**Background**

A rental firm leases laser welding cells to sheet metal and frame shops for weeks at a time. Its units are moved often, run by changing crews and driven into fixtures. It needs a six-axis welding robot arm on its own floor stand, with laser head and filler wire feed.

**Goals**

- Reach 1.44 m from the first axis to the wrist centre, with 6 kg on the tool flange.
- Run the fleet's existing jobs, which assume axis speeds of 240, 240, 230, 430, 430 and 630°/s, first axis to last.
- Return to a taught point within ±0.1 mm.
- Weld on tables 700 to 1,000 mm high.
- Swing at least 300° about the stand, and turn the tool a full 360° to follow corners.
- If the controls fail at full speed, the first three axes must still be halted mechanically.
- After a move or a crash, a fitter must reset every axis without measuring instruments. The arm must lift off its stand by hoist and return to the same place.

**Constraints**

- 300 units a year.
- At most 280 kg with stand; footing within 500 mm square, on four M20 anchors in a 350 mm square.
- The firm's cabinet takes 380 V three-phase and gives the arm's motors 220 V, for 3.65 kW in all.
- The tool side takes a collision mount to ISO 9409-1-50-4-M6 and the firm's 2 kW laser head, which has two M5 threads 30 mm apart. Its 7 mm fibre must not bend tighter than 70 mm radius.
- Filler wire comes on 15 kg spools S 300 to EN ISO 544.
- Spatter, grinding dust and daily shift work; the motors' own cables must be shielded from spatter.
- The maker has turning, milling, sheet metal, welding and assembly shops, and regular suppliers of castings, forgings, mouldings, gears, heat treatment, coatings, drives and electronics.

The designer's answer:

## What the cell asks of the arm

The worst pose is the arm stretched level. With the laser head alone, about 57 kg m² then turns round the stand, and at 240°/s (4.19 rad/s) it carries 57 × 4.19² / 2 = 500 J. The waist's stop must swallow that, and more with a payload and the motor still driving. The shoulder's peak torque, 1,500 N m, tilts the stand; I double it for a stop hit and size the stand for 3 kN m.

Links of 614 and 640, an elbow offset of 200 and a shoulder 155 ahead of the first axis give 155 + 614 + √(640² + 200²) = 1,440 mm. A 620 stand puts the shoulder 1,070 above the floor. With the nozzle down, the wrist centre is about 300 above the work, so over these tables it stays within 230 of shoulder height and keeps 1,410 of reach.

## Choices that shape the arm

| Question | Taken | Rejected, and why |
|---|---|---|
| Overall form | Six joints in series on a column | A gantry over the same circle needs a frame nearly 3 m wide; the footing is 500 |
| Lower arm | One-sided, on the reducer's own bearings | A fork's second cheek would stand where the shoulder motor projects, 168 long |
| Waist drive | Hollow reducer, motor beside it through a gear pair | A motor on the axis pushes the harness outside, into the spatter |
| Last axis | Motor in the forearm, belt and mitre gears | A motor behind the flange moves the tool about 100 out: 9 kg × 9.81 × 0.1 adds 8.8 N m to the bend axis's 12.3, and it is rated 16 |
| Waist stop | Dog sliding against long buffers | A fixed pin with a 3 mm sleeve: 500 J / 0.003 m = 167 kN |

## Six axes, torque and speed

Held torques are estimates, still to be tested, with the laser head and a further 6 kg centred on the flange's face.

| Axis | Motor, ratio | Motor speed needed / limit, rpm | Held / rated / peak, N m |
|---|---|---|---|
| J1 waist | 1 kW, 83 | 3,330 / 4,000 | – / 280 / 840 |
| J2 shoulder | 1.3 kW, 121 | 4,840 / 5,000 | 497 / 510 / 1,500 |
| J3 elbow | 750 W, 105 | 4,030 / 5,000 | 176 / 210 / 610 |
| J4 roll | 400 W, 80 | 5,730 / 6,000 | 20 / 68 / 200 |
| J5 bend | 100 W, 67 | 4,780 / 6,000 | 12.3 / 16 / 44 |
| J6 twist | 100 W, 50 | 5,250 / 6,000 | 2.2 / 7 / 23 |

The waist holds no weight; its peak torque brings the stretched arm to full speed in 4.19 / (840 / 57) = 0.28 s.

J1 to J3 use cycloidal reducers, whose main bearings carry the links. J4 to J6 use strain wave units. J4's is a size 32 for its 36 bore, which passes the wrist's cables; its torque is ample.

Sixteen M8 hold the shoulder reducer on a 175 circle. At peak each must hold 1,500 / 0.0875 / 16 = 1.1 kN by friction, and a class 12.9 screw gives about 4. Twelve M10 on a 104 circle hold the arm: 2.4 kN each, against about 7.

## Stopping a runaway

At ±173° a lug cast under the turret meets a steel dog in the base. The dog slides against one of two polyurethane buffers, 28 × 30 and 123 long. For 500 J I estimate 40 mm of squeeze and 21 kN at the end; the dog has room for 19°, or 46 mm.

J2 and J3 have screwed-in pins with polyurethane sleeves, 3° past the controller's limits. J2's peak torque puts 1,500 / 0.114 = 13.2 kN on a pin. At the thread's undercut that makes 580 MPa, which quenched and tempered 42CrMo4, yielding at 750, bears. A hit at full speed can bend them, so they unscrew with a hexagon key. J2 needs more: even half the waist's 500 J over a 3 mm sleeve makes 83 kN. A buffer with a longer stroke must keep its hit within the stand's 3 kN m, at some cost in travel, and its pin must bear the 3,000 / 0.114 = 26 kN which that still allows; J3's hit has to be worked out.

## Materials and processes at 300 a year

| Pieces | Material | Process, and what it asks |
|---|---|---|
| Stand | S235 | Sawn tube and laser-cut plate, welded; pads faced and reamed afterwards |
| Base | Cast iron | Cored sand casting; it never moves, so its weight loads no motor |
| Turret | Ductile iron | Cored sand casting; webs tie the shoulder's cheek to the gearcase |
| Lower arm, elbow, forearm, wrist | Aluminium A356, heat treated | Cored sand castings: 1.5° draft, 2 to 3 mm machining stock |
| Covers, harness duct | Aluminium A356 | Sand cast, 4 mm walls, faced and drilled |
| Panels, wrist motor plates, brackets, keeper, harness guard | S235, DC01 | Laser cut, some bent; the guard sawn from tube |
| Waist gears | 42CrMo4 | Turned, hobbed, hardened |
| Stop dog, stop pins | 42CrMo4, quenched and tempered | Sawn and milled; turned |
| Buffers, stop sleeves | Polyurethane, the buffers 55 Shore D | Milled; turned |
| Flange, trunnion, wrist shafts | C45 | Turned; bearing seats ground |
| Guide tubes, roll drive's pulley and motor plate, tool and feeder pieces | 6061-T6 | Turned, milled, laser cut or bent |
| Battery board | FR4 | Etched and placed |

Sand casting suits hollow links with cable passages at this volume. Weldments would need many formed pieces and stress relief before boring. Where a motor faces a reducer, its side is set from a bore made in one holding with the reducer's seat.

Bought in: servo motors with brakes and absolute encoders, reducers, belts, bearings, seals, connectors, feeder, spool hub, collision mount and laser head.

## Cables that twist, and a fibre that must not kink

The motors' harness climbs through a 44 bore in the waist. 375 mm of it lies on the axis, so 170° makes 453° a metre. Across J4, 155° over 315 makes 492. The torsion cable bears 500, so the second length has almost nothing to spare: under 310 mm it fails. Its ties must move farther apart. Between turret and elbow the harness runs in a cloth wrap.

Fibre, water, gas and control leads go outside in a 33 mm sleeve: tied to the lower arm, over a post and rail at the elbow, then in a free loop to the head. A bent bar on the head clamps the sleeve, to keep pull and swing off the fibre's plug.

## Building it, and putting it right in the field

Stand first. Base, waist reducer and turret are joined as one group, lowered onto two dowels and bolted with four M16. Harness guard, waist motor, shoulder drive, lower arm, the bench-built elbow, forearm and wrist follow; then the harness, the J6 motor, covers, spool holder, feeder and tool.

Three M12 threads in the turret take lifting eyes. Each axis has two facing notches that accept one 4 mm flat key: slide it in, and the axis is at its mark. The two base plugs differ in size and cannot be swapped.

## Check against the brief

- **Reach 1.44 m:** met, 1,440 mm.
- **6 kg payload:** to be tested. By estimate every axis holds it, but J2 has little margin, 497 of 510 N m. That load must be worked out again from weighed parts, and lightened or given a stronger motor if it passes 510.
- **Axis speeds:** to be tested under load. The ratios allow all six, with J2's motor at 97% of its limit. Lifting the stretched arm at that speed takes 497 × 4.19 = 2.1 kW, which a 1.3 kW motor can give only for moments.
- **±0.1 mm:** to be tested. Play in the waist gears alone gives 0.16 / 65 / 31.5 × 1,440 = 0.11 mm in all, or ±0.06. The waist reducer's own play comes on top, 0.42 mm for each arc minute: its supplier must state it, and a closer unit be found if the two pass 0.2.
- **Tables 700 to 1,000:** met.
- **Swing 300°:** met, 340°.
- **Tool turn 360°:** met only with J5 near 30°, where J6 has 410°. At steep bends the head's tail would hit the forearm, so the controller interlocks the two: missed there. The tool link must hold the head farther forward, clear of the forearm; how far has to be worked out, and each 100 mm adds up to 3 N m to J2 and to J5, which has 3.7 to spare.
- **Mechanical halt:** missed on J1 and J2, and all three still to be tested. A further 6 kg on the flange brings the waist's stop 630 J, and the motor, still driving, 840 × 0.33 = 280 J more; its buffers are sized for 500 and must be sized for 910, lug and dog for the greater force. J2 and J3 pins are renewed after a full-speed hit.
- **Reset and refit without instruments:** notches for the key, threads for lifting eyes, and dowels are drawn, but a return to taught points isn't shown. Play in J2's notches grows 1,285 / 114 = 11 times at the wrist, so the fits of keys and dowels have to be worked out.
- **280 kg:** 235 kg estimated, to be weighed.
- **Footing and anchors:** met, 420 square, on the 350 pattern.
- **220 V, 3.65 kW:** met, as the sum of the motors' ratings. In the lift above J2 takes 2.1 kW in place of 1.3; the firm has yet to say what peaks its cabinet bears.
- **Collision mount, laser head, S 300 spool:** met, with four M6 on a 50 circle, two M5 screws 30 apart and a 50 hub.
- **Fibre radius 70:** missed. I estimate 57 at the forward end of J2, and 69 at the upper end of J3 and between post and rail. Jobs must keep off those ends. The sleeve's free lengths and the post's place must be reworked until no bend is under 70; longer loops may catch on fixtures. Full wrist travel also shortens the life of fibre and hoses.
- **Motor cables shielded:** missed in part. Through the joints they run in castings, tubes or cloth wrap. A cloth sleeve covers the elbow motor's encoder cable, as about 200 mm of it would otherwise lie bare outside its housing. But the turret is open at the back. A sheet hood must close it and come off for hoisting, as one lifting eye screws in beneath it; the motors' heat under the hood is to be tested.
- **Dust and daily shifts:** to be tested, and the life of reducers and bearings calculated.
- **300 a year:** the processes chosen suit it, but the shops' hours aren't reckoned yet; not costed.

I haven't yet drawn these changes into the model below. All of them hold up its release: stops, fibre's run, J4's harness ties, tool link and hood.

design.py (build123d, millimetres) builds the pieces and their assembly, and ends with product, the parts list, where each made piece names the folder of its shop programs. Part 1 of 5:

FILE: design.py
"""Six-axis welding arm, 1.44 m and 6 kg, on its pedestal, with wire feeder and laser head.

Every link is drawn in its own frame: x forward, y to the robot's left, z up, the origin on its joint.
"""

import math
from bisect import bisect
from collections import namedtuple
from functools import cache
from itertools import accumulate, groupby

from build123d import *


# Axes
PEDESTAL_H = 620
SHOULDER_X, SHOULDER_Z = 155, 450
ARM_L = 614
ROLL_Z = 200
FOREARM_L = 640
FLANGE_X = 112
POSE = {"waist": 2, "shoulder": 27, "elbow": 7, "roll": -12, "bend": 84, "twist": -32}  # from arm upright, forearm level
TRAVEL = {"waist": (-170, 170), "shoulder": (-90, 155), "elbow": (-150, 85), "roll": (-155, 155), "bend": (-135, 135), "twist": (-205, 205)}
# The tail of the laser head reaches back past the wrist, so the controller interlocks two axes: each runs to its ends once the other stands here, clear of the forearm
CLEARS_FOREARM = {"bend": {"twist": -110}, "twist": {"bend": 30}}
CENTRE = (0, 0)
SHOULDER = (SHOULDER_X, SHOULDER_Z)
ELBOW_HUB = (0, ARM_L)
ROLL_AXIS = (0, ROLL_Z)
WRIST_CENTRE = (FOREARM_L, 0)

# Shop practice
STOCK = 3  # machining stock on castings
DRAFT = 1.5
LEAD = 0.5  # lead-in chamfer of seats and spigots
RING_LEAD, RING_LEAD_ANGLE = 2, 30  # lead-in of a bore that an O-ring enters
ZERO_KEY = 4  # an axis is homed by sliding a flat key of this thickness into two notches, the bend at 90 degrees, the others at 0
PLAY = 0.04  # a turned pilot is this much under its seat
GROUND_PLAY = 0.02  # the ground pilots of motors and reducers: the middle of h7
PRESS = 0.01  # interference of a bearing ring: k5, N7
POINT = 140  # drill point
PITCH = {3: 0.5, 4: 0.7, 5: 0.8, 6: 1, 8: 1.25, 10: 1.5, 12: 1.75, 16: 2, 20: 2.5}
CLEAR = {3: 3.4, 4: 4.5, 5: 5.5, 6: 6.6, 8: 9, 10: 11, 12: 13.5, 16: 18}
CAP_HEAD = {3: (5.5, 2.5), 4: (7, 3), 5: (8.5, 4), 6: (10, 5), 8: (13, 6), 10: (16, 8), 12: (18, 10), 16: (24, 14)}  # ISO 4762: head, key


def polar(r, angle, at=CENTRE):
    return at[0] + r * math.cos(math.radians(angle)), at[1] + r * math.sin(math.radians(angle))


def ring(pcd, count, start=0, at=CENTRE):
    return [polar(pcd / 2, start + 360 * k / count, at) for k in range(count)]


def corners(a, b, at=CENTRE):
    return [(at[0] + i * a / 2, at[1] + j * b / 2) for i, j in ((1, 1), (-1, 1), (-1, -1), (1, -1))]


def pair(apart, angle, at=CENTRE):
    return ring(apart, 2, angle, at)


def moved(points, by):
    return [(a + by[0], b + by[1]) for a, b in points]


# AC servo motors with brake and absolute encoder; flanges to IEC 60072
Motor = namedtuple("Motor", "square flange body cap pilot pilot_h pcd screw shaft shaft_l key")
WAIST_MOTOR = Motor(110, 14, 135, 35, 95, 4, 130, 8, 19, 38, 6)
SHOULDER_MOTOR = Motor(130, 14, 132, 36, 110, 5, 145, 8, 22, 40, 6)
ELBOW_MOTOR = Motor(80, 8, 118, 22, 70, 3, 90, 6, 19, 35, 6)
ROLL_MOTOR = Motor(60, 7, 100, 20, 50, 3, 70, 4, 14, 30, 5)
WRIST_MOTOR = Motor(40, 5, 82, 18, 30, 2.5, 46, 3, 8, 25, 0)
FLAT = 0.5  # depth of the flat on small shafts

# Cycloidal reducers: lengths count from the seat of the case flange toward the output; the O-ring in its face lies inside the screws
Cycloid = namedtuple("Cycloid", "od flange pcd count screw body back front carrier face out_screw hub o_ring")
WAIST_UNIT = Cycloid(222, 18, 204, 12, 8, 186, 28, 38, 176, 46, 10, 84, 139)
SHOULDER_UNIT = Cycloid(190, 14, 175, 16, 8, 160, 35, 22, 134, 30, 10, 35, 83)
ELBOW_UNIT = Cycloid(145, 12, 134, 16, 6, 122, 23, 22, 104, 42, 8, 30, 60)
WAIST_BOLTS = [polar(157 / 2, 120 * group + 22 * k) for group in range(3) for k in (-1, 0, 1)]
WAIST_LAND, WAIST_STEP_Z, WAIST_PORT_Z, LAND_RING_Z = 182, -10, -14, -24.5  # the grease port of its case opens between two O-rings, under the step of its pilot
SHOULDER_BOLTS = ring(104, 12, 15)
ELBOW_BOLTS = ring(78, 8, 22.5)
O_CORD, GROOVE_W, GROOVE_DEPTH = 2, 2.7, 1.5  # ISO 3601
END_SCREW, INPUT_STEM, INPUT_REACH = 6, 20, 48  # input gears
SHOULDER_SEAL, ELBOW_SEAL = (35, 52, 7), (30, 47, 7)  # DIN 3760

# Strain wave units: depths count back from the output face
Wave = namedtuple("Wave", "od pcd count screw body front flange seat back out out_pcd out_count out_screw out_thread shaft end")
ROLL_UNIT = Wave(147, 132, 12, 5, 115, 4, 14, 25, 57.5, 97, 72, 12, 5, 7.5, 54, 64.5)
BEND_UNIT = Wave(79, 71, 6, 4, 62, 6, 15, 22, 27, 44, 27, 6, 4, 11, 8, 48)
TWIST_UNIT = Wave(70, 62, 6, 3, 54, 6, 15, 22, 27, 38, 23, 6, 4, 11, 8, 48)
ROLL_BORE, ROLL_SHAFT, ROLL_INPUT_SCREWS, ROLL_INPUT_THREAD = 36, (44, 1), ring(45, 6), 4.5  # its hollow shaft stands 1 proud of the output
BEND_O_RING, TWIST_O_RING = 35, 50

# Pedestal
PLATE_T = 20
FLOOR_PLATE, ANCHORS = 420, corners(350, 350)
TOP_PLATE = 390
COLUMN, COLUMN_WALL, COLUMN_R = 250, 8, 20
PAD, PAD_T = 76, 8
FOOT_BOLTS = corners(290, 290)
PAD_DOWEL, FOOT_DOWEL = (0, -28), (10, 20)
PAD_DOWELS = [polar(PAD_DOWEL[1], 90 * (k + 1), at) for k, at in enumerate(FOOT_BOLTS)]
FOOT_DOWELS = PAD_DOWELS[::2]

# Base
FOOT, FOOT_T = 340, 22
DRUM_D, DRUM_H, BASE_WALL = 326, 162, 7
DECK_Z = (100, 108)
WAIST_SEAT, GALLERY_Z, WAIST_RING_Z = 112, 92, 84
DRAIN_AT, DRAIN_Y, DRAIN_RIB = (0, WAIST_SEAT + WAIST_PORT_Z), 161, 20  # the waist's grease leaves through a rib under the deck and the left wall
BOX_X, BOX_W, BOX_H = -285, 232, 152
PANEL, PANEL_T, PANEL_AT = (224, 140), 4, (0, 75)
PANEL_SCREWS = moved([(y, z) for y in (-102, 0, 102) for z in (-62, 62)], PANEL_AT)
BASE_TIE = (-124, 20)
BASE_OPENING, BOTTOM_COVER, BOTTOM_COVER_T, BOTTOM_SCREWS = 286, 300, 3, ring(308, 8, 22.5)

# Waist stop: a lug of the turret meets the finger of a dog, which slides round the base's well against a polyurethane buffer
# The stretched arm at full speed brings 500 J, and squeezes it by a third: 40 mm, 21 kN at the end
BUFFER_R = (124, 152)  # it lies between deck, wall and keeper, and bulges inward
DOG_ANGLE, BUFFER_ANGLE, ABUTMENT_ANGLE, STROKE_ANGLE = 11, 62, 78, 19  # the first three end so far to each side of the back
DOG_R, DOG_BAR, FINGER_R, FINGER_T = 119, (30, 50), 130, 14
WAIST_LUG_R, WAIST_LUG_Z = (FINGER_R, 152), 145
KEEPER_R, KEEPER_Z, KEEPER_T = (113, BUFFER_R[1]), 138, 5
KEEPER_SCREWS = [polar(123, 180 + side * angle) for side in (1, -1) for angle in (BUFFER_ANGLE + 4.5, ABUTMENT_ANGLE - 4.5)]

# Turret
SKIRT_Z, TURRET_WALL = 165, 6.5
BELL = [(169, SKIRT_Z), (167, 200), (158, 245), (132, 292), (85, 324), (0, 337)]  # radius, height
# shield: height, rear, front, right, left, fullness (left, right), parting
SHIELD_ROWS = [(167, -130, 165, -50, 162, (2, 5), 0), (205, -134, 186, -53, 172, (2.1, 6), 0), (265, -130, 215, -55, 178, (2.3, 7), 0),
               (355, -100, 252, -55, 183, (2.6, 8), 0), (415, -70, 262, -55, 178, (2.7, 8), 0), (464, -50, 262, -54, 168, (2.7, 7), 0)]
SHIELD_RIM = Plane((255, 16, 458), z_dir=(-0.2, 0.6, 0.78))
HOOD_EDGE, HOOD_Y = [(-220, 256), (-6, 256), (-6, 345), (52, 470), (52, 600), (-220, 600)], -84  # the turret is open behind this
CHEEK = [(0, -61), (108, -61), (111, -57), (112.5, 0), (112, 11), (107, 16), (0, 16)]  # radius, y
WEB_T, TURRET_WEBS, CROSS_WEB_X = 8, [(-6, -50), (46, 11)], 46  # rear edge and y of the webs that stand the cheek on the gearcase
WAIST_CLIP_Z = 425
SHOULDER_SEAT, SHOULDER_MOTOR_Y = -58, 3
WAIST_FACE = WAIST_SEAT + WAIST_UNIT.face
PILOT_H = 4
GEAR_MODULE, WHEEL_TEETH, PINION_TEETH = 1.5, 87, 33
WAIST_MOTOR_AT, WAIST_MOTOR_Z = (-GEAR_MODULE * (WHEEL_TEETH + PINION_TEETH) / 2, 0), 203
GEAR_ROOM_D, GEAR_ROOM_Z, TUBE_D = 136, 181, 54
CABLE_ROOM, CABLE_ROOM_AT, CABLE_ROOM_Y = (150, 104), (-92, 224), -172
CABLE_COVER_H = 52
CABLE_COVER_SCREWS = corners(CABLE_ROOM[0] - 20, CABLE_ROOM[1] - 20) + pair(CABLE_ROOM[1] - 20, 90)
BOX_GLAND, BOX_GLAND_AT = 16, (36, 30)  # thread and place of the gland for a user's lead
TURRET_CLIP = (-38, 205)
SPOOL_PAD_AT, SPOOL_PAD_Y = (-20, 212), 180
SPOOL_SCREWS = corners(60, 30, SPOOL_PAD_AT)
STOP_D, STOP_H, STOP_STUD, STOP_STUD_L, STOP_BOSS = 26, 20, 20, 24, 38
STOP_PITCH, STOP_RELIEF, STOP_COLLAR_T, STOP_CORE, STOP_SOCKET, SLEEVE_GRIP = 1.5, (17.7, 4), 3, 20, (10, 8), 0.1  # relief DIN 76; hexagon socket, across and deep
LUG_D, LUG_TAPER, LUG_GAP, OVERRUN = 22, 12, 6, 3  # the stops stand OVERRUN degrees past the controller's limits
SHOULDER_STOP_R, ELBOW_STOP_R = 114, 92


def stop_angle(r):
    """From a limit of travel to the middle of its stop."""
    lug = LUG_D + 2 * (STOP_H - LUG_GAP) * math.tan(math.radians(LUG_TAPER))
    return OVERRUN + 2 * math.degrees(math.asin((STOP_D + lug) / 4 / r))


SHOULDER_STOPS = [polar(SHOULDER_STOP_R, 90 - limit - way * stop_angle(SHOULDER_STOP_R), SHOULDER) for limit, way in zip(TRAVEL["shoulder"], (-1, 1))]
ELBOW_STOPS = [polar(ELBOW_STOP_R, 270 + limit + way * stop_angle(ELBOW_STOP_R)) for limit, way in zip(TRAVEL["elbow"], (-1, 1))]
WAIST_FILL, WAIST_GREASE_WAY = (-12, 52), (0, -58)
SHOULDER_FILL, SHOULDER_OUTLET, ELBOW_FILL, ELBOW_OUTLET = polar(73.5, 0, SHOULDER), (0, 28), (50, 0), (0, ARM_L + 18)  # grease goes in beside the motor, through the gearing, and out of the arm's hub
EYE_THREAD, EYE_SEAT, EYE_BOSS = 12, 30, 34  # three eyebolts DIN 580 lift the folded arm, or the waist alone, and are taken out afterwards
EYES = [((SHOULDER_X, -10), 560), ((-128, 86), 254), ((-147, -104), 275)]  # place and level: on the cheek, the left rim and the cable room

# Lower arm: height, rear, front, outer side, inner side, fullness (inner, outer), parting
ARM_PARTING = -126
ARM_ROWS = [(*row, ARM_PARTING) for row in (
    (-90, -90, 90, -141, -90, (6, 9)), (25, -90, 86, -143, -91, (6, 9)), (110, -96, 56, -162, -101, (6, 8)), (200, -107, 20, -194, -110, (5, 5.5)),
    (320, -115, 2, -199, -113, (5, 4.5)), (450, -106, 16, -197, -110, (5, 5.5)), (535, -88, 48, -180, -107, (6, 8)), (595, -74, 70, -165, -105, (6, 9)),
    (ARM_L + 72, -72, 72, -160, -105, (6, 9)))]
ARM_HUB_R, ARM_DISH_R = (90, 72), (74, 58)
ARM_WALL, GATE_PAD, HUB_GRIP = 7, (24, 16), 23
ARM_SEAT_Y = (SHOULDER_SEAT - SHOULDER_UNIT.face, -104)
ARM_DISH_Y, ELBOW_BOSS_Y = -122, -138
HUB_OUTLETS = [(SHOULDER_OUTLET, ARM_DISH_Y + 2), (ELBOW_OUTLET, ELBOW_BOSS_Y + 2)]
ARM_MOUTHS, MOUTH_R = ((-46, 178), (-42, 498)), 38
ARM_CLIP, ARM_CLIP_Y = (-20, 176), -138
ARM_BOSSES = (ARM_CLIP, (-16, 500))  # the arm is clamped through these for machining
PACK_CLIP, PACK_CLIP_Y = (-62, 392), -202

# Elbow housing: forward, bottom, top, left, right (toward -y), fullness (right, left), parting
ELBOW_SPLIT, ELBOW_FRONT, ELBOW_BACK, ELBOW_WALL = 60, 222, 33, 6
ELBOW_SECTION = (120, 280, -80, 160, (4, 2), 0)
ELBOW_ROWS = [(ELBOW_SPLIT - STOCK, *ELBOW_SECTION), (150, *ELBOW_SECTION), (184, 120, 280, -80, 157, (3.9, 2), 0), (199, 120, 280, -80, 140, (3.4, 2), 0),
              (206, 120, 280, -80, 93, (2.2, 2), 0), (214, 120, 280, -80, 81, (2, 2), 0), (ELBOW_FRONT + STOCK, 120, 280, -80, 80, (2, 2), 0)]
ELBOW_CUPS = [(10, (-49, 203), (114, 104), 18), (-46, (-24, 181), (92, 76), 14)]  # in the cover, for the end of the roll motor and the turn of the harness: back, middle, size, corners
WEB_ANGLE, WEB_R = 50, 74
WEB_ROWS = [(-WEB_R, -WEB_R, WEB_R, -58, 14, (3, 6), 0), (30, -72, 72, -58, 26, (3.5, 6), 0), (90, -48, 68, -58, 42, (4, 6), 0), (140, -22, 70, -57, 48, (4, 5), 0), (222, -5, 72, -50, 48, (3.5, 4), 0)]
NOSE_AT, NOSE_Y = (76, 96), -170
NOSE_ROWS = [(-36, 70, 140, 90, 170, 2.8, 108), (0, 41, 170, 59, 190, 2.8, 108), (122, 47, 146, 66, 186, 2.8, 108), (155, 50, 114, 70, 152, 2.4, 100), (STOCK - NOSE_Y, 52, 100, 72, 120, 2, 96)]
ELBOW_SEAT, ELBOW_MOTOR_Y = ARM_SEAT_Y[1] + ELBOW_UNIT.face, -14
ELBOW_GLAND, ELBOW_GLAND_Y = (62, 84), 48
ELBOW_TAB, ELBOW_TAB_AT, ELBOW_TAB_T = (16, 24), (0, 12 - ELBOW_STOP_R), 14  # its zero mark faces that in the arm's stop lug
ELBOW_TIE = (-48, 140)
POST, POST_AT, POST_SCREW, POST_Z = (16, 120), (80, -122), (78, -137), 272  # it lifts the dress pack over the feeder's motor
POST_TIE_Z, POST_TIE_SWING, POST_TIE_RISE = 378, 48, 50
ROLL_MOTOR_AT, ROLL_MOTOR_X, ROLL_PLATE_T = (-76, 205), 139, 8
ROLL_PLATE, ROLL_PLATE_AT = (101, 78), (-94.5, 198)
ROLL_PLATE_BOSS, ROLL_SCREW_X = (-137, 191), 189
ROLL_PLATE_SCREWS = pair(40, 270, ROLL_PLATE_BOSS)
FEEDER_PAD_AT, FEEDER_PAD_Z = (140, -8), 284
FEEDER_SCREWS = corners(96, 36, FEEDER_PAD_AT)

# Forearm: forward, bottom, top, both sides, fullness, parting
HUB_X, HUB_R, ROLL_FACE, HUB_INNER_X = 224, 73.5, 227, 240
SIDE_Y, GAP_Y, CROTCH_X, CHEEK_R, FOREARM_WALL = 74, 49, 472, 56, 6
SIDE_PROFILE = [(400, 12, 127), (450, 6, 123), (500, -12, 114), (570, -42, 90), (625, -55, 62), (FOREARM_L + CHEEK_R, -CHEEK_R, CHEEK_R)]
FOREARM_ROWS = [(229, -60, 126, -58, 58, 3, 0), (258, -56, 131, -69, 69, 3.8, 0), (296, -36, 131, -81, 81, 7, 0), (340, -10, 129, -86, 86, 12, 0), *[(*row, -86, 86, 14, 0) for row in SIDE_PROFILE]]
COVER_X, COVER_H, COVER_WALL = 286, 24, 4
CHANNEL_R = 48
DUCT, DUCT_AT, DUCT_Z, DUCT_FLANGE_T, DUCT_SCREWS = (46, 44), (331, 0), (-24, 46), 6, [(364, 12), (364, -12)]
WIRING_WINDOW, WIRING_WINDOW_AT, FOREARM_TIE = (58, 52), (349, 81), (312, 72)
PLATE_Y, MOTOR_PLATE, MOTOR_PLATE_T = 64, (74, 48), 3
PLATE_SCREWS = corners(60, 30)
COVER_SCREWS = [(338, 17), (530, -15), (380, 117), (480, 108), (586, 73), (686, -11)]
BEND_FACE = -42
CHEEK_BEARING, CHEEK_BEARING_Y, FLOAT = (60, 78, 10), 53, 0.4  # 6812, free to float as the bend reducer locates the wrist
RETAINER_Y = CHEEK_BEARING_Y + CHEEK_BEARING[2] + FLOAT
RETAINER_SCREWS = ring(86, 3, 60, WRIST_CENTRE)

# Toothed belts: pitch, teeth of the belt, of the motor's pulley and of the driven one
Belt = namedtuple("Belt", "pitch teeth small large")
ROLL_BELT, BEND_BELT, TWIST_BELT = Belt(5, 70, 30, 48), Belt(3, 188, 30, 40), Belt(3, 223, 30, 30)
BELT_W = 9


def centres(belt):
    """Distance between the pulleys at which the belt is taut."""
    half = belt.pitch * (belt.teeth - (belt.small + belt.large) / 2) / 4
    return half + math.sqrt(half ** 2 - (belt.pitch * (belt.large - belt.small) / math.pi) ** 2 / 8)


BEND_SLOPE, TWIST_SLOPE = 19.5, 15.5
BEND_MOTOR_AT = polar(centres(BEND_BELT), 180 - BEND_SLOPE, WRIST_CENTRE)
TWIST_MOTOR_AT = polar(centres(TWIST_BELT), 180 - TWIST_SLOPE, WRIST_CENTRE)

# Wrist
WRIST_Y, WRIST_R, WRIST_FRONT, WRIST_NECK_D = 47, 48, 91, 85
WRIST_ROWS = [(-WRIST_R, -WRIST_R, WRIST_R, -45, 45, 3.2, 0), (15, -48, 48, -45, 45, 3.2, 0), (48, -46, 46, -45, 45, 2.4, 0), (76, -44.5, 44.5, -44.5, 44.5, 2, 0)]
TWIST_FACE = 104
TRUNNION_D, TRUNNION_SCREWS = 40, ring(50, 6, 30)
MITRE_MODULE, MITRE_TEETH, MITRE_BACK = 1.5, 24, 35
CROSS_BEARING, PULLEY_BEARING, TWIST_BEARING = (10, 22, 6), (15, 28, 7), (20, 42, 12)  # 6900, 6902, 6004
WRIST_DATUM_D = 16  # bored with the trunnion's pilot; the reducer's pilot is set from it
CROSS_SEAL, CROSS_SEAL_Y, TRUNNION_RING_Y, SHIM_T = (12, 22, 7), 49, 40, 0.5  # the shims are picked for 0.05 to 0.1 of backlash
CIRCLIP_X, CIRCLIP_T, CIRCLIP_GROOVE = MITRE_BACK + TWIST_BEARING[2], 1.75, (44.5, 1.85)  # DIN 472
MITRE_SCREW_Z, TWIST_SCREW_X, WRIST_FILL_Z, WRIST_DRAIN_Z = 28, 64, 44, -49  # a key reaches these two set screws through the grease ports
PULLEY_Y, PULLEY_HUB, PULLEY_FLANGE, PULLEY_FACE = 69.7, 7.5, 1.2, 10.3
BELT_Z = PULLEY_HUB + PULLEY_FLANGE + PULLEY_FACE / 2
SHAFT_END = 13  # where the shafts end in the mitre gears

# Gears and guide tubes
WHEEL_Z, WHEEL_T, WHEEL_SCREW_Z, WHEEL_SCREWS = SKIRT_Z - 1, 14, 9, ring(71, 6)
PINION_L, PINION_HUB, PINION_SCREW_Z, BACKLASH = 32, 40, 24, 0.08
KEY_H = 2.5  # a key stands so far out of its shaft
WAIST_TUBE_Z, WAIST_TUBE_L, WAIST_TUBE_FLANGE = WAIST_SEAT - WAIST_UNIT.back - 2, 138, (84, 5)
WAIST_TUBE_BORE, WAIST_TUBE_SCREWS, WAIST_TUBE_RINGS = 44, ring(71, 4, 45), (8, 112)
GUARD_D, GUARD_WALL, GUARD_Z, GUARD_L = 60, 3, WAIST_MOTOR_Z - 3, 186  # it shields the harness in the open back of the turret
GUARD_SPIGOT, GUARD_SCREW_Z = 53.5, 12
ROLL_TUBE_D, ROLL_TUBE_BORE, ROLL_TUBE_ENDS, HUB_BORE, COLLAR_PRESS = 34, 24, (143, 314), 56, 0.06
ROLL_PULLEY_T = 12
ROLL_BELT_X = ROLL_FACE - ROLL_UNIT.end - ROLL_PULLEY_T / 2
TIE_BRACKET_T, TIE_BRACKET_W, TIE_BRACKET_L, TIE_FOOT, TIE_PITCH = 1.5, 26, 67, (-6, 12), 14
TIE_WINDOW, TIE_BAR = (14, 8), 6

# Connectors and battery board
Socket = namedtuple("Socket", "at cutout screws columns rows")  # heavy-duty housings 16B and 6B, EN 175301-801: neither plug fits the other's socket
SOCKETS = {"power": Socket((-44, 46), (86, 35), (103, 32), 10, 4), "signal": Socket((60, 46), (52, 35), (70, 32), 6, 4)}
BOARD, BOARD_T, BOARD_AT, STANDOFF_L = (170, 54), 1.6, (0, 99), 12
BOARD_SCREWS = corners(BOARD[0] - 10, BOARD[1] - 10)
CELL_AT, CELL_PEGS = (-68, 11), [(2.8, 6), (49.2, -6)]  # holder of an AA cell
EARTH_AT = (16, 46)

# Harness
HARNESS_D, WRIST_HARNESS_D, MOTOR_LEAD_D, FEEDER_LEAD_D = 16, 9, 7, 5
SHOULDER_WRAP_D, ELBOW_WRAP_D, PACK_D, CLOTH_T = 41, 35, 33, 0.5  # cloth sleeves
STRAP, STRAP_HEAD = (4.8, 1.3), (8, 7.9, 5.6)  # ties on the rail
CABLE_TIE_BUNDLE = PACK_D  # the tie with a screw eye that holds the dress pack to the lower arm
CABLE_TIE_W = 7.6  # strap width
CABLE_TIE_T = 1.6  # strap thickness
CABLE_TIE_HEAD_L = 11.8  # head length, along the strap
CABLE_TIE_HEAD_W = 12.8  # width over all, across the head or its screw eye
CABLE_TIE_HEAD_H = 7.6  # head height, outward from the bundle
CABLE_TIE_HOLE = 6.4  # screw hole in the eye
CABLE_TIE_EYE_T = 2.2  # thickness of the eye
EYE_LOOP = (PACK_D / 2 + CABLE_TIE_HEAD_H + CABLE_TIE_HOLE, 0, (PACK_D + CABLE_TIE_T + CABLE_TIE_HEAD_L) / 2)  # from its screw to the middle of its loop
CLIP_W, CLIP_T, CLIP_REACH = 15, 2.5, 11
WAIST_CLIP, WAIST_CLIP_Y = (CLIP_REACH + HARNESS_D / 2, WAIST_CLIP_Z), -HARNESS_D / 2 - CLIP_T - 0.2  # it grips on the waist's axis

# Spool holder on the turret
SPOOL_AT, SPOOL_BRACKET_T, SPOOL_AXLE_D, SPOOL_FLANGE_Z = (-200, 330), 6, 30, (4, 10)
SPOOL_BORE, SPOOL_W, SPOOL_PIN_R, WINDING_R = 50, 103, 44.5, 120  # spool S 300, EN ISO 544
SPOOL_Y = SPOOL_PAD_Y + SPOOL_BRACKET_T
LINER_AT, LINER_Z, LINER_NUT_T = (SPOOL_AT[0] - WINDING_R, SPOOL_Y + SPOOL_FLANGE_Z[1] + SPOOL_W / 2), 575, 4  # on the tangent from the middle of the winding

# Wire feeder and its bracket
FEEDER_FOOT, FEEDER_FOOT_AT, FEEDER_FOOT_T, SUNK = (136, 90), (137, -19), 20, 6.5
UPRIGHT_X, UPRIGHT_Y, UPRIGHT_H, UPRIGHT_CORNER = (115, 205), (-64, -39), 150, 40
UPRIGHT_Z = FEEDER_PAD_Z + FEEDER_FOOT_T
UPRIGHT_SCREWS = [(x, sum(UPRIGHT_Y) / 2) for x in (130, 160, 190)]
RAIL_AT, RAIL_Z, RAIL_SWING = (180, sum(UPRIGHT_Y) / 2), UPRIGHT_Z + UPRIGHT_H, 40  # the flat bar that leads the dress pack forward and out to the left
RAIL_X, RAIL = (-22, 190), (30, 10)
RAIL_TIES, RAIL_SLOT, RAIL_SLOT_Y = (40, 110, 180), (10, 4), 7  # each tie is threaded through a slot
RAIL_LOOP_Z = RAIL[1] + PACK_D / 2
RAIL_SCREW_PITCH, RAIL_SCREW_TURN = 24, 25
RAIL_SCREWS = pair(RAIL_SCREW_PITCH, RAIL_SCREW_TURN, RAIL_AT)
FEED_AXIS, FEED_PILOT = (160, 372), 32
FEED_SCREWS = ring(64, 3, 90, FEED_AXIS)
FEED_MOTOR_AT, KNOB_AT = (142, 352), (186, 416)
FEED_SOCKET_X, FEED_SOCKET_AT, LEAD_CLIP = FEED_MOTOR_AT[0] - 40, (-100, FEED_MOTOR_AT[1]), (77, 16)
DRIVE_BLOCK_Y, WIRE_AT = 20, (8, FEED_AXIS[1] + 15.6)

# Tool
FLANGE_D, FLANGE_L, FLANGE_PILOT = 84, 20, 40
FLANGE_SCREWS = ring(56, 8, 22.5)
FLANGE_DOWEL, OUTPUT_DOWEL = (-28, 0), (15.5, 0)
ADAPTER_D, ADAPTER_T = 88, 13
MOUNT_PILOT, MOUNT_SCREWS, MOUNT_DOWEL = 31.5, ring(50, 4, 45), (25, 0)  # ISO 9409-1-50-4-M6
MOUNT_D, MOUNT_L, BOOT_L, STUB_L = 66, 47, 25, 10
MOUNT_X = FLANGE_X + ADAPTER_T
LINK_X = MOUNT_X + MOUNT_L + BOOT_L + STUB_L
LINK_W, LINK_T, LINK_TAIL, LINK_DOWEL = 22, 20, 26, (0, -11)
PIVOT, PIVOT_D = (LINK_X + LINK_W / 2, 89), 38
PIVOT_HOLES, TAIL_HOLE = ring(27, 8, 0, PIVOT), (PIVOT[0], 7 - LINK_TAIL)
ANGLE_PLATE_T = 10
HEAD_AT, HEAD_TILT = (203, -12, 144), 18
HEAD_BODY, HEAD_Z, HEAD_TAIL, HEAD_TAIL_AT, RECEIVER_Z = (66, 44), (-86, -8), (60, 42), (4, 0), -112
HEAD_LID, HEAD_LID_AT, HEAD_LID_T, LID_SCREWS = (54, 74), (-5, -47), 2, corners(24, 39, (-15, -52))
HEAD_SCREWS = [polar(r, 180 - HEAD_TILT, HEAD_AT[::2]) for r in (20, 50)]
BARREL_D, NOZZLE_L, RECEIVER_L = 38, 141, 9
FERRULE_D, FERRULE_L, FIBRE_PLUG_D, FIBRE_PLUG_L = 12, 16, 15, 20  # the plug of the laser's fibre lies under the sleeve of the dress pack

# Strain relief of the fibre: a bent flat bar on the far side of the head carries a clamp, which keeps the pull and swing of the dress pack off the plug
STAY, STAY_Z, STAY_R, STAY_BEND, STAY_END = (20, 8), (-10, -177), 105, 50, 24
STAY_Y = -(HEAD_BODY[1] + STAY[1]) / 2 - ANGLE_PLATE_T
PACK_CLAMP_AT, PACK_CLAMP_TURN = (0, -STAY_END / 2), 18
FIBRE_R, FIBRE_SWING, FORK_TURN = 160, 67, 16  # the fibre leaves its plug in line and enters the sleeve on one wide arc to the clamp


BASE = Pos(0, 0, PEDESTAL_H) * Rot(0, 0, -90)
TURRET = BASE * Rot(0, 0, POSE["waist"])
ARM = TURRET * Pos(SHOULDER_X, 0, SHOULDER_Z) * Rot(0, POSE["shoulder"], 0)
ELBOW = ARM * Pos(0, 0, ARM_L) * Rot(0, POSE["elbow"], 0)
FOREARM = ELBOW * Pos(0, 0, ROLL_Z) * Rot(POSE["roll"], 0, 0)
WRIST = FOREARM * Pos(FOREARM_L, 0, 0) * Rot(0, POSE["bend"], 0)
TOOL = WRIST * Rot(POSE["twist"], 0, 0)

WAYS = {"+X": (1, 0, 0), "-X": (-1, 0, 0), "+Y": (0, 1, 0), "-Y": (0, -1, 0), "+Z": (0, 0, 1), "-Z": (0, 0, -1)}
UP, DOWN = (Align.CENTER, Align.CENTER, Align.MIN), (Align.CENTER, Align.CENTER, Align.MAX)


def point(up, level, at=CENTRE):
    """The point at that level on the axis named by up; at gives its two other coordinates."""
    k = "XYZ".index(up[1])
    return (*at[:k], level, *at[k:])


def plane(up, level, at=CENTRE):
    return Plane(point(up, level, at), x_dir=WAYS["+Y" if up[1] == "X" else "+X"], z_dir=WAYS[up])


def spot(up, level, at=CENTRE, turn=0):
    return plane(up, level, at).location * Rot(0, 0, turn)


def outline(x, y0, y1, z0, z1, n, mid, slope, half_only):
    """The section across X at x: y0 to y1 wide at height mid, z0 to z1 high, with draft from mid. n: 2 an ellipse, 6 nearly square."""
    y, half, edges = (y0 + y1) / 2, (y1 - y0) / 2, []
    for high, power in zip((z1 - mid,) if half_only else (z1 - mid, z0 - mid), n):
        lean = min(slope * abs(high), 0.6 * half)
        turns = [k * math.pi / 400 for k in range(401)]
        rise = [abs(math.sin(t)) ** (2 / power) if 0 < k < 400 else 0 for k, t in enumerate(turns)]
        fine = [(y + (half - lean * r) * math.copysign(abs(math.cos(t)) ** (2 / power), math.cos(t)), mid + high * r) for t, r in zip(turns, rise)]
        run = [0, *accumulate(map(math.dist, fine, fine[1:]))]
        steps = [(bisect(run, s := run[-1] * k / 16) - 1, s) for k in range(1, 16)]
        between = [[a + (b - a) * (s - run[i]) / (run[i + 1] - run[i]) for a, b in zip(fine[i], fine[i + 1])] for i, s in steps]
        ways = [Vector(0, -lean, way * high).normalized() * (run[-1] / 16) for way in (1, -1)]
        edges.append(Edge.make_spline([Vector(x, *p) for p in (fine[0], *between, fine[-1])], ways, parameters=list(range(17)), scale=False))
    return Wire([edges[0], Edge.make_line((x, y0, mid), (x, y1, mid))] if half_only else edges)


def closing_rows(row, depth, how):
    """Rows that close an end over depth: a "dome", a "barrel" about z, or "flat" with an edge of that radius."""
    x, y0, y1, z0, z1, n, mid = row
    y, out = (y0 + y1) / 2, []
    for f in (0.12, 0.2, 0.3, 0.4, 0.5, 0.6, 0.7, 0.8, 0.87, 0.93, 0.97, 0.99, 1):
        fy, fz = {"dome": (f, f), "barrel": (f, 1 - (1 - f) ** 4 * 1.3), "flat": (1, 1)}[how]
        edge = abs(depth) * (1 - f) * (how == "flat")
        out.append((x + depth * (1 - math.sqrt(1 - f * f)), y + (y0 - y) * fy + edge, y + (y1 - y) * fy - edge, mid + (z0 - mid) * fz + edge, mid + (z1 - mid) * fz - edge, n, mid))
    return out


def even_rows(rows):
    """Rows at even steps, on curves through the given ones that never overshoot."""
    flat = [(*r[:5], *(r[5] if isinstance(r[5], tuple) else (r[5], r[5])), r[6]) for r in rows]
    steps = [math.hypot(b[0] - a[0], max(abs(v - u) for u, v in zip(a[1:5], b[1:5]))) for a, b in zip(flat, flat[1:])]
    rates = [[(v - u) / h for u, v in zip(a, b)] for a, b, h in zip(flat, flat[1:], steps)]
    slopes = [rates[0], *([2 * p * q / (p + q) if p * q > 0 else 0 for p, q in zip(a, b)] for a, b in zip(rates, rates[1:])), rates[-1]]
    out, count = [], min(max(round(sum(steps) / 15), 16), 40)
    for i in range(count):
        s, k = i * sum(steps) / (count - 1), 0
        while k < len(steps) - 1 and s > steps[k]:
            s, k = s - steps[k], k + 1
        t, h = s / steps[k], steps[k]
        r = [(1 + 2 * t) * (1 - t) ** 2 * a + t * (1 - t) ** 2 * h * p + t * t * (3 - 2 * t) * b + t * t * (t - 1) * h * q for a, b, p, q in zip(flat[k], flat[k + 1], slopes[k], slopes[k + 1])]
        out.append((*r[:5], (r[5], r[6]), r[7]))
    return out


def inset(rows, wall):
    return [(x, y0 + wall, y1 - wall, z0 + wall, z1 - wall, n, mid) for x, y0, y1, z0, z1, n, mid in rows]


def sculpt(rows, at, start=None, end=None, draft=DRAFT, half_only=False):
    """A smooth solid along the X of at, through rows (x, y0, y1, z0, z1, n, mid); start and end are (depth, how) of a closed end."""
    first = closing_rows(rows[0], *start) if start else rows[:1]
    last = closing_rows(rows[-1], -end[0], end[1])[::-1] if end else rows[-1:]
    rows = even_rows([*first, *rows[1:-1], *last])
    near = [(rows[max(k - 1, 0)], rows[min(k + 1, len(rows) - 1)]) for k in range(len(rows))]
    steep = [min(math.hypot(1, max(abs(b[1] - a[1]), abs(b[2] - a[2])) / (b[0] - a[0])), 4) for a, b in near]
    return Solid.make_loft([at * outline(*r, math.tan(math.radians(draft)) * s, half_only) for r, s in zip(rows, steep)])


def boss(up, foot, top, at, size, r=0, edge=0, draft=DRAFT):
    """A boss that has size (a diameter, or two sides with corners r) at its top and widens toward its foot; edge rounds the top."""
    with BuildPart() as part:
        with BuildSketch(plane(up, top, at)):
            if isinstance(size, tuple):
                RectangleRounded(*size, r) if r else Rectangle(*size)
            else:
                Circle(size / 2)
        extrude(amount=-abs(top - foot))
        if draft:
            draft_faces = [f for f in part.faces() if abs(f.normal_at().dot(Vector(WAYS[up]))) < 0.5]
            add(part.part.solid().draft(draft_faces, plane(up, top, at), draft), mode=Mode.REPLACE)
        if edge:
            fillet(part.faces().sort_by(Axis((0, 0, 0), WAYS[up]))[-1].edges(), edge)
    return part.part


def block(up, foot, top, at, size, r=0, edge=0):
    return boss(up, foot, top, at, size, r, edge, draft=0)


def turned(profile, on=Plane.XY):
    """A profile of (radius, height) revolved about the normal of on."""
    with BuildPart() as part:
        with BuildSketch(Plane(on.origin, x_dir=on.x_dir, z_dir=-on.y_dir)):
            with BuildLine():
                Polyline(*profile, close=True)
            make_face()
        revolve(axis=Axis(on.origin, on.z_dir))
    return part.part


def sleeve(bore, outside, z0, z1):
    return turned([(bore / 2, z0), (outside / 2, z0), (outside / 2, z1), (bore / 2, z1)])


def dome(profile, sag):
    """A bell about Z through (radius, height), upright at its rim and level at its crown; its floor is a cone that sags."""
    with BuildPart() as part:
        with BuildSketch(Plane.XZ.rotated((0, 0, 180))):
            with BuildLine():
                Spline(*profile, tangents=((0, 1), (-1, 0)))
                Polyline(profile[-1], (0, profile[0][1] - sag), profile[0])
            make_face()
        revolve(axis=Axis.Z)
    return part.part


def keyhole(a, ra, b, rb):
    """The outline round two circles."""
    way = math.degrees(math.atan2(b[1] - a[1], b[0] - a[0]))
    side = math.degrees(math.acos((ra - rb) / math.dist(a, b)))
    with BuildSketch() as sketch:
        with BuildLine():
            ThreePointArc(polar(ra, way + side, a), polar(ra, way + 180, a), polar(ra, way - side, a))
            Line(polar(ra, way - side, a), polar(rb, way - side, b))
            ThreePointArc(polar(rb, way - side, b), polar(rb, way, b), polar(rb, way + side, b))
            Line(polar(rb, way + side, b), polar(ra, way + side, a))
        make_face()
    return sketch.sketch


def sector(radii, start, end):
    """The part of a ring between two angles."""
    with BuildSketch() as sketch:
        with BuildLine():
            for r in radii:
                CenterArc(CENTRE, r, start, end - start)
            for angle in (start, end):
                Line(*[polar(r, angle) for r in radii])
        make_face()
    return sketch.sketch


# Machined features. up: the side that they are cut from; top and floor: their levels on that axis
Cut = namedtuple("Cut", "kind name up top floor points size r", defaults=(0,))


def sign(up):
    return 1 if up[0] == "+" else -1


def facing(name, up, level, at=CENTRE, size=(1600, 1600), stock=STOCK):
    return Cut("face", name, up, level + sign(up) * (stock + 0.5), level, [at], size)


def recess(name, up, top, floor, points, size, r=0):
    return Cut("recess", name, up, top, floor, points, size, r)


def seat(name, up, top, floor, at, d):
    """An H7 bore with a lead-in."""
    return Cut("seat", name, up, top, floor, [at], d)


def sealed_seat(name, up, top, floor, at, d):
    """An H7 bore with the long lead-in that an O-ring needs."""
    return Cut("seat", name, up, top, floor, [at], d, RING_LEAD)


def lead_in(cut):
    """Length and angle of a seat's chamfer."""
    return (cut.r, RING_LEAD_ANGLE) if cut.r else (LEAD, 45)


def zero_mark(up, level, at, across=False, long=10, depth=3):
    return recess("zero mark", up, level + sign(up), level - sign(up) * depth, [at], (ZERO_KEY, long) if across else (long, ZERO_KEY), 1.9)


def counterbored(name, up, top, floor, points, d):
    return Cut("counterbore", name, up, top, floor, points, d)


def drilled(name, up, top, floor, points, d):
    return Cut("drill", name, up, top, floor, points, d)


def reamed(name, up, top, floor, points, d):
    return Cut("ream", name, up, top, floor, points, d)


def tapped(name, up, top, depth, points, d, pitch=0):
    return Cut("tap", name, up, top, top - sign(up) * depth, points, d, pitch or PITCH[d])


def back_faced(name, up, top, floor, at, d):
    """A face cut from behind, through the bore that leads to it."""
    return Cut("back face", name, up, top, floor, [at], d)


def grooved(name, up, top, floor, at, d, wall_d):
    """A groove of diameter d in a bore or a neck of wall_d."""
    return Cut("groove", name, up, top, floor, [at], d, wall_d)


def drill_tip(d, depth):
    return [(d / 2, -depth), (0, -depth - d / 2 / math.tan(math.radians(POINT / 2)))]


def cutter(cut):
    """The room that one feature takes, below its top."""
    depth = abs(cut.top - cut.floor)
    if isinstance(cut.size, tuple):
        return block("+Z", -depth, 0, CENTRE, cut.size, cut.r)
    r = cut.size / 2
    if cut.kind == "groove":
        return sleeve(*sorted((cut.size, 2 * cut.r - cut.size)), -depth, 0)
    lead, angle = lead_in(cut)
    wall = {"seat": [(r + lead * math.tan(math.radians(angle)), 0), (r, -lead), (r, -depth), (0, -depth)],
            "drill": [(r, 0), *drill_tip(cut.size, depth)],
            "ream": [(r, 0), (r, -depth), (r - 0.1, -depth), *drill_tip(cut.size - 0.2, depth + 1)],
            "tap": [(r, 0), (r, -depth), (r - cut.r / 2, -depth), *drill_tip(cut.size - cut.r, depth + 3 * cut.r)]}
    return turned([(0, 0), *wall.get(cut.kind, [(r, 0), (r, -depth), (0, -depth)])])


def machine(cuts):
    """Takes the features out of the part that is being built, side by side."""
    for up, own in groupby(cuts, lambda cut: cut.up):
        add([spot(up, cut.top, at) * tool for cut in own for tool in [cutter(cut)] for at in cut.points], mode=Mode.SUBTRACT)


def motor_holes(motor, at=CENTRE):
    return ring(motor.pcd, 4, 45, at)


def case_holes(unit, at=CENTRE):
    return ring(unit.pcd, unit.count, 180 / unit.count, at)


def output_holes(unit, at=CENTRE):
    return ring(unit.out_pcd, unit.out_count, 180 / unit.out_count, at)


# Castings. Each *_form gives the outside as cast, with its machining stock, and the sand core


def casting(outside, core):
    with BuildPart() as part:
        add(outside)
        add(core, mode=Mode.SUBTRACT)
    return part.part


@cache
def base_form():
    box_at, box_l = ((BOX_X - 2 - 100) / 2, 0), -BOX_X + 2 - 100
    inner = DRUM_D / 2 - BASE_WALL
    hole, rim = WAIST_LAND / 2 - STOCK, WAIST_UNIT.od / 2 + 2
    with BuildPart() as outside:
        add(boss("+Z", -STOCK, FOOT_T + 2, CENTRE, (FOOT - 1, FOOT - 1), 12, 3))
        add(boss("+Z", 10, DRUM_H + STOCK, CENTRE, DRUM_D))
        add(boss("+Z", -STOCK, BOX_H, box_at, (box_l, BOX_W), 4, 2))
        well = [(inner + 1, DRUM_H + 10), (inner - 1, DECK_Z[1] + 3), (inner - 4, DECK_Z[1]), (rim + 3, DECK_Z[1]), (rim, WAIST_SEAT + STOCK), (0, WAIST_SEAT + STOCK), (0, DRUM_H + 10)]
        add(turned(well), mode=Mode.SUBTRACT)
        for start in (180 + BUFFER_ANGLE, 180 - ABUTMENT_ANGLE):  # abutments of the buffers
            top = plane("+Z", KEEPER_Z) * sector((rim + 3, inner + 3), start, start + ABUTMENT_ANGLE - BUFFER_ANGLE)
            abutment = extrude(top, amount=KEEPER_Z - DECK_Z[0], dir=(0, 0, -1), mode=Mode.PRIVATE).solid()
            add(abutment.draft(abutment.faces().sort_by(Axis.Z)[1:-1], plane("+Z", KEEPER_Z), DRAFT))
    with BuildPart() as core:
        add(turned([(0, -30), (BASE_OPENING / 2, -30), (BASE_OPENING / 2, 12), (inner + 3, 22), (inner + 1, DECK_Z[0] - 6), (inner - 5, DECK_Z[0]), (rim + 8, DECK_Z[0]),
                    (rim, WAIST_RING_Z - 2), (hole, WAIST_RING_Z - 2), (hole - 1, WAIST_SEAT + 25), (0, WAIST_SEAT + 25)]))
        add(block("-X", -110, BOX_X + 12, PANEL_AT, (BOX_W - 2 * BASE_WALL + 2, BOX_H - 2 * BASE_WALL - 4), 10, 5) - block("+Z", DECK_Z[0] - 8, 200, CENTRE, DRUM_D + 4))
        add(block("-X", BOX_X + 20, BOX_X - 35, PANEL_AT, (PANEL[0] - 22, PANEL[1] - 32), 10))
        add(block("+Y", rim - 5, DRUM_D / 2, DRAIN_AT, (DRAIN_RIB, DRAIN_RIB), 6), mode=Mode.SUBTRACT)
    return outside.part, core.part


BASE_CUTS = [
    counterbored("foot holes", "+Z", FOOT_T + 2.5, -0.5, FOOT_BOLTS, CLEAR[16]),
    facing("foot", "-Z", 0),
    counterbored("reducer screw seats", "-Z", WAIST_RING_Z - 3, WAIST_RING_Z, case_holes(WAIST_UNIT), 15),
    tapped("bottom cover screws", "-Z", 0, 10, BOTTOM_SCREWS, 4),
    reamed("foot dowels", "-Z", 0, FOOT_DOWEL[1] - PAD_T + 2, FOOT_DOWELS, FOOT_DOWEL[0]),
    facing("rim", "+Z", DRUM_H),
    zero_mark("+Z", DRUM_H, (-DRUM_D / 2, 0), long=20, depth=6),
    counterbored("washer seats", "+Z", FOOT_T + 3, FOOT_T, FOOT_BOLTS, 32),
    recess("reducer face", "+Z", WAIST_SEAT + STOCK + 1, WAIST_SEAT, [CENTRE], WAIST_UNIT.od + 8),
    sealed_seat("reducer pilot", "+Z", WAIST_SEAT, GALLERY_Z, CENTRE, WAIST_UNIT.body),
    sealed_seat("reducer land", "+Z", GALLERY_Z, WAIST_RING_Z - 3, CENTRE, WAIST_LAND),
    drilled("reducer screws", "+Z", WAIST_SEAT, WAIST_RING_Z - 1, case_holes(WAIST_UNIT), CLEAR[8]),
    tapped("keeper screws", "+Z", KEEPER_Z, 14, KEEPER_SCREWS, 6),
    counterbored("drain plug seat", "+Y", DRAIN_Y + 5, DRAIN_Y, [DRAIN_AT], 16),
    drilled("drain way", "+Y", DRAIN_Y, WAIST_UNIT.body / 2 - 0.5, [DRAIN_AT], 9),
    tapped("drain port", "+Y", DRAIN_Y, 12, [DRAIN_AT], 10, 1),
    facing("connector face", "-X", BOX_X, stock=7),
    tapped("connector plate screws", "-X", BOX_X, 10, PANEL_SCREWS, 4)]


def make_base():
    with BuildPart() as base:
        add(casting(*base_form()))
        machine(BASE_CUTS)
    return base.part

@cache
def turret_form():
    under, floor = WAIST_FACE - PILOT_H - STOCK, SKIRT_Z + 7
    cheek = turned(CHEEK, plane("+Y", 0, SHOULDER))
    rim_eye, rim_level = EYES[1]
    with BuildPart() as gearcase:
        add(block("+Z", under, WAIST_MOTOR_Z - 3, CENTRE, WAIST_UNIT.carrier + 12, edge=16))
        add(block("+Z", under, WAIST_MOTOR_Z - 10, WAIST_MOTOR_AT, 76))
        add(block("+Z", WAIST_MOTOR_Z - 20, WAIST_MOTOR_Z + STOCK, WAIST_MOTOR_AT, (WAIST_MOTOR.square + 4,) * 2, 12))
    with BuildPart() as cross_web:  # it closes the two webs to a box, and ties that to both sides of the shell
        with BuildSketch(Plane.YZ.offset(CROSS_WEB_X)):
            Polygon((-180, under), (190, under), (190, 250), (15, 330), (15, SHOULDER_Z - 20), (-180, SHOULDER_Z - 20), align=None)
            with Locations((-20, 275), (-100, 225)):  # the core passes here
                SlotOverall(60, 32, rotation=90, mode=Mode.SUBTRACT)
        extrude(amount=WEB_T)
    with BuildPart() as outside:
        add(dome(BELL, sag=9))
        add(sculpt(SHIELD_ROWS, Plane.ZX))
        add(cheek)
        add(gearcase.part)
        with BuildSketch(Plane.XY.offset(WAIST_LUG_Z)) as lug:  # its flanks meet the dog's finger flat
            flank = math.radians(180 - TRAVEL["waist"][1] - OVERRUN)
            Polygon(*[(r, side * (r * math.sin(flank) - FINGER_T / 2) / math.cos(flank)) for side in (-1, 1) for r in WAIST_LUG_R[::-side]], align=None)
            fillet(lug.vertices(), 2)
        extrude(amount=floor - WAIST_LUG_Z)
        add(boss("+Y", 0, rim_eye[1] + EYE_BOSS / 2, (rim_eye[0], rim_level - 14), (EYE_BOSS, 40), 3))
        add(boss("-Y", 0, CABLE_ROOM_Y - STOCK, CABLE_ROOM_AT, CABLE_ROOM, 10, draft=1))
        add(boss("+Y", 100, SPOOL_PAD_Y + STOCK, SPOOL_PAD_AT, (80, 50), 10))
        for at in SHOULDER_STOPS:
            add(boss("-Y", 0, SHOULDER_SEAT - STOCK, at, STOP_BOSS))
    with BuildPart() as core:
        add(dome([(BELL[0][0] - TURRET_WALL - 1, floor), *[(r * (1 - TURRET_WALL / 160), z - (z - 200) * TURRET_WALL / 137) for r, z in BELL[1:]]], sag=8))
        add(sculpt(inset([(196, *SHIELD_ROWS[1][1:2], 180, -53, 170, *SHIELD_ROWS[1][5:]), *SHIELD_ROWS[2:-1], (480, *SHIELD_ROWS[-1][1:])], TURRET_WALL + 0.5), Plane.ZX))
        add(SHIELD_RIM * block("+Z", 0, 250, CENTRE, (900, 900)) & block("+Y", -30, 300, (60, 400), (600, 500)))
        with BuildSketch(Plane.XZ.offset(-HOOD_Y)):
            Polygon(*HOOD_EDGE, align=None)
        extrude(amount=300, dir=(0, 1, 0))
        add(block("+Z", WAIST_MOTOR_Z - 2, 300, (-170, 0), (120, 130), 8))
        add(block("-Y", -60, CABLE_ROOM_Y + 12, CABLE_ROOM_AT, (CABLE_ROOM[0] - 11, CABLE_ROOM[1] - 11), 8, 4))
        add(block("-Y", -150, CABLE_ROOM_Y - 30, moved([CABLE_ROOM_AT], (-16, 0))[0], (88, 70), 20))
        add(gearcase.part, mode=Mode.SUBTRACT)
        add(turned([(0, -70), (112.5, -70), (112.5, 0), *CHEEK[4:]], plane("+Y", 0, SHOULDER)), mode=Mode.SUBTRACT)
        add(block("+Z", under, floor + 4, (sum(WAIST_LUG_R) / 2, 0), (32, 56), 10), mode=Mode.SUBTRACT)  # root of the lug
        for at, level in EYES[1:]:
            add(block("-Z", level + 2, level - 33, at, (EYE_BOSS + 2,) * 2, 6, 4), mode=Mode.SUBTRACT)
        for at in SHOULDER_STOPS:
            add(block("+Y", -70, SHOULDER_SEAT + STOP_STUD_L + 19, at, STOP_BOSS + 4, edge=5), mode=Mode.SUBTRACT)
        for rear, y in TURRET_WEBS:
            add(block("+Z", under, SHOULDER_Z - 40, (rear + 150, y), (300, WEB_T)), mode=Mode.SUBTRACT)
        add(cross_web.part, mode=Mode.SUBTRACT)
        add(block("+Y", WAIST_CLIP_Y - 18, WAIST_CLIP_Y + 2, (WAIST_CLIP[0] + 21, WAIST_CLIP_Z), (60, 20), 8), mode=Mode.SUBTRACT)
        add(block("-Y", 200, SPOOL_PAD_Y - 24, SPOOL_PAD_AT, (78, 48), 10), mode=Mode.SUBTRACT)
        add(turned([(0, under - 25), (GEAR_ROOM_D / 2 - STOCK, under - 25), (GEAR_ROOM_D / 2 - STOCK, GEAR_ROOM_Z - STOCK), (TUBE_D / 2 - STOCK, GEAR_ROOM_Z - STOCK), (TUBE_D / 2 - STOCK, 220), (0, 220)]))
        add(block("+Z", SKIRT_Z + 2, 220, WAIST_MOTOR_AT, 52))
        add(block("-Y", SHOULDER_SEAT + SHOULDER_UNIT.back + 1, SHOULDER_SEAT - 30, SHOULDER, SHOULDER_UNIT.body - 2 * STOCK))
        add(block("+Y", SHOULDER_SEAT, 30, SHOULDER, 36))
        add(block("+Y", SHOULDER_MOTOR_Y + STOCK, 30, SHOULDER, 166))
    return outside.part, core.part


WAIST_MOTOR_FLOOR = WAIST_MOTOR_Z - WAIST_MOTOR.pilot_h - GROOVE_DEPTH
TURRET_CUTS = [
    recess("underside", "-Z", WAIST_LUG_Z - STOCK, WAIST_FACE - PILOT_H, [CENTRE], WAIST_UNIT.carrier + 16),
    recess("underside of the pinion room", "-Z", WAIST_FACE - PILOT_H - STOCK - 1, WAIST_FACE - PILOT_H, [WAIST_MOTOR_AT], 80),
    seat("carrier pilot", "-Z", WAIST_FACE - PILOT_H, WAIST_FACE, CENTRE, WAIST_UNIT.carrier),
    recess("gear room", "-Z", WAIST_FACE, GEAR_ROOM_Z, [CENTRE], GEAR_ROOM_D),
    sealed_seat("guide tube bore", "-Z", GEAR_ROOM_Z, WAIST_MOTOR_Z, CENTRE, TUBE_D),
    tapped("carrier screws", "-Z", WAIST_FACE, 18, WAIST_BOLTS, WAIST_UNIT.out_screw),
    zero_mark("-Z", SKIRT_Z, (-DRUM_D / 2, 0), long=20),
    recess("waist motor face", "+Z", WAIST_MOTOR_Z + STOCK + 1, WAIST_MOTOR_Z, [WAIST_MOTOR_AT], (WAIST_MOTOR.square + 8,) * 2, 11),
    seat("waist motor pilot", "+Z", WAIST_MOTOR_Z, WAIST_MOTOR_FLOOR, WAIST_MOTOR_AT, WAIST_MOTOR.pilot),
    recess("pinion room", "+Z", WAIST_MOTOR_FLOOR, SKIRT_Z - 3, [WAIST_MOTOR_AT], 58),
    tapped("waist motor screws", "+Z", WAIST_MOTOR_Z, 13, motor_holes(WAIST_MOTOR, WAIST_MOTOR_AT), WAIST_MOTOR.screw),
    counterbored("grease plug seat", "+Z", WAIST_MOTOR_Z - 2, WAIST_MOTOR_Z - 4, [WAIST_FILL], 16),
    tapped("waist grease port", "+Z", WAIST_MOTOR_Z - 4, 20, [WAIST_FILL], 10, 1),
    *[counterbored("eyebolt seat", "+Z", level + 3.5, level, [at], EYE_SEAT) for at, level in EYES],
    *[tapped("eyebolt", "+Z", level, 22, [at], EYE_THREAD) for at, level in EYES],
    facing("cable room face", "-Y", CABLE_ROOM_Y),
    tapped("cable cover screws", "-Y", CABLE_ROOM_Y, 10, moved(CABLE_COVER_SCREWS, CABLE_ROOM_AT), 5),
    tapped("clip screw", "-Y", CABLE_ROOM_Y, 14, [TURRET_CLIP], 6),
    recess("shoulder face", "-Y", SHOULDER_SEAT - STOCK - 1, SHOULDER_SEAT, [SHOULDER], 2 * SHOULDER_STOP_R + STOP_BOSS + 4),
    sealed_seat("shoulder reducer pilot", "-Y", SHOULDER_SEAT, SHOULDER_SEAT + SHOULDER_UNIT.back + 4, SHOULDER, SHOULDER_UNIT.body),
    seat("seal seat", "-Y", SHOULDER_SEAT + SHOULDER_UNIT.back + 4, SHOULDER_SEAT + SHOULDER_UNIT.back + 12, SHOULDER, SHOULDER_SEAL[1]),
    seat("input gear passage", "-Y", SHOULDER_SEAT + SHOULDER_UNIT.back + 12, SHOULDER_MOTOR_Y + STOCK + 1, SHOULDER, 42),
    tapped("shoulder reducer screws", "-Y", SHOULDER_SEAT, 18, case_holes(SHOULDER_UNIT, SHOULDER), SHOULDER_UNIT.screw),
    tapped("shoulder stops", "-Y", SHOULDER_SEAT, STOP_STUD_L + 3, SHOULDER_STOPS, STOP_STUD, STOP_PITCH),
    zero_mark("-Y", SHOULDER_SEAT, polar(SHOULDER_STOP_R - 6, 90, SHOULDER), across=True),
    recess("spool bracket pad", "+Y", SPOOL_PAD_Y + STOCK + 1, SPOOL_PAD_Y, [SPOOL_PAD_AT], (86, 56), 11),
    tapped("spool bracket screws", "+Y", SPOOL_PAD_Y, 14, SPOOL_SCREWS, 8),
    counterbored("waist clip seat", "+Y", WAIST_CLIP_Y + 3, WAIST_CLIP_Y, [WAIST_CLIP], 26),
    tapped("waist clip screw", "+Y", WAIST_CLIP_Y, 12, [WAIST_CLIP], 6),
    recess("shoulder motor face", "+Y", CHEEK[-1][1] + 1, SHOULDER_MOTOR_Y, [SHOULDER], 172),
    seat("shoulder motor pilot", "+Y", SHOULDER_MOTOR_Y, SHOULDER_MOTOR_Y - 6, SHOULDER, SHOULDER_MOTOR.pilot),
    tapped("shoulder motor screws", "+Y", SHOULDER_MOTOR_Y, 13.5, motor_holes(SHOULDER_MOTOR, SHOULDER), SHOULDER_MOTOR.screw),
    tapped("shoulder grease inlet", "+Y", SHOULDER_MOTOR_Y, 24, [SHOULDER_FILL], 10, 1)]


def make_turret():
    with BuildPart() as turret:
        add(casting(*turret_form()))
        machine(TURRET_CUTS)
    return turret.part


@cache
def lower_arm_form():
    hubs = (CENTRE, ELBOW_HUB)
    with BuildPart() as outside:
        add(sculpt(ARM_ROWS, Plane.ZX, (ARM_HUB_R[0], "barrel"), (ARM_HUB_R[1], "barrel")))
        for hub, r, y in zip(hubs, ARM_HUB_R, ARM_SEAT_Y):
            add(boss("+Y", ARM_DISH_Y + 2, y + PILOT_H + STOCK, hub, 2 * r - 14))
        add(boss("+Y", ARM_DISH_Y + 2, SHOULDER_SEAT - LUG_GAP, (0, SHOULDER_STOP_R), LUG_D, edge=2, draft=LUG_TAPER))  # stop lugs
        add(boss("+Y", ARM_DISH_Y + 2, ELBOW_SEAT - LUG_GAP, (0, ARM_L - ELBOW_STOP_R), LUG_D, edge=2, draft=LUG_TAPER))
        add(block("-Z", 10 - ARM_HUB_R[0], -ARM_HUB_R[0] - 1, (0, ARM_PARTING), GATE_PAD))
        add(boss("-Y", -170, PACK_CLIP_Y, PACK_CLIP, 24, draft=8))
    with BuildPart() as core:
        tunnel = [(z, x0 + ARM_WALL + 1, x1 - ARM_WALL - 1, y0 + ARM_WALL, y1 - ARM_WALL - 5, 3.6, -150) for z, x0, x1, y0, y1, n, mid in ARM_ROWS[3:6]]
        add(sculpt([(196, -76, -16, -184, -125, 3, -150), (236, -100, 2, -188, -124, 3.6, -150), tunnel[1], (430, -98, 2, -189, -124, 3.6, -150), (480, -72, -12, -185, -125, 3, -150)], Plane.ZX))
        for hub, r, mouth in zip(hubs, ARM_DISH_R, ARM_MOUTHS):
            with BuildPart(mode=Mode.ADD) as dish:
                extrude(plane("-Y", ARM_DISH_Y) * keyhole(hub, r, mouth, MOUTH_R), amount=100, dir=(0, -1, 0))
                fillet(dish.faces().sort_by(Axis.Y)[-1].edges(), 6)
        add(boss("-Y", ARM_DISH_Y + 4, ELBOW_BOSS_Y, ELBOW_HUB, 103, edge=3), mode=Mode.SUBTRACT)
        for at in ARM_BOSSES:
            add(boss("-Y", ARM_DISH_Y + 4, ARM_CLIP_Y - 2, at, 18), mode=Mode.SUBTRACT)
    return outside.part, core.part
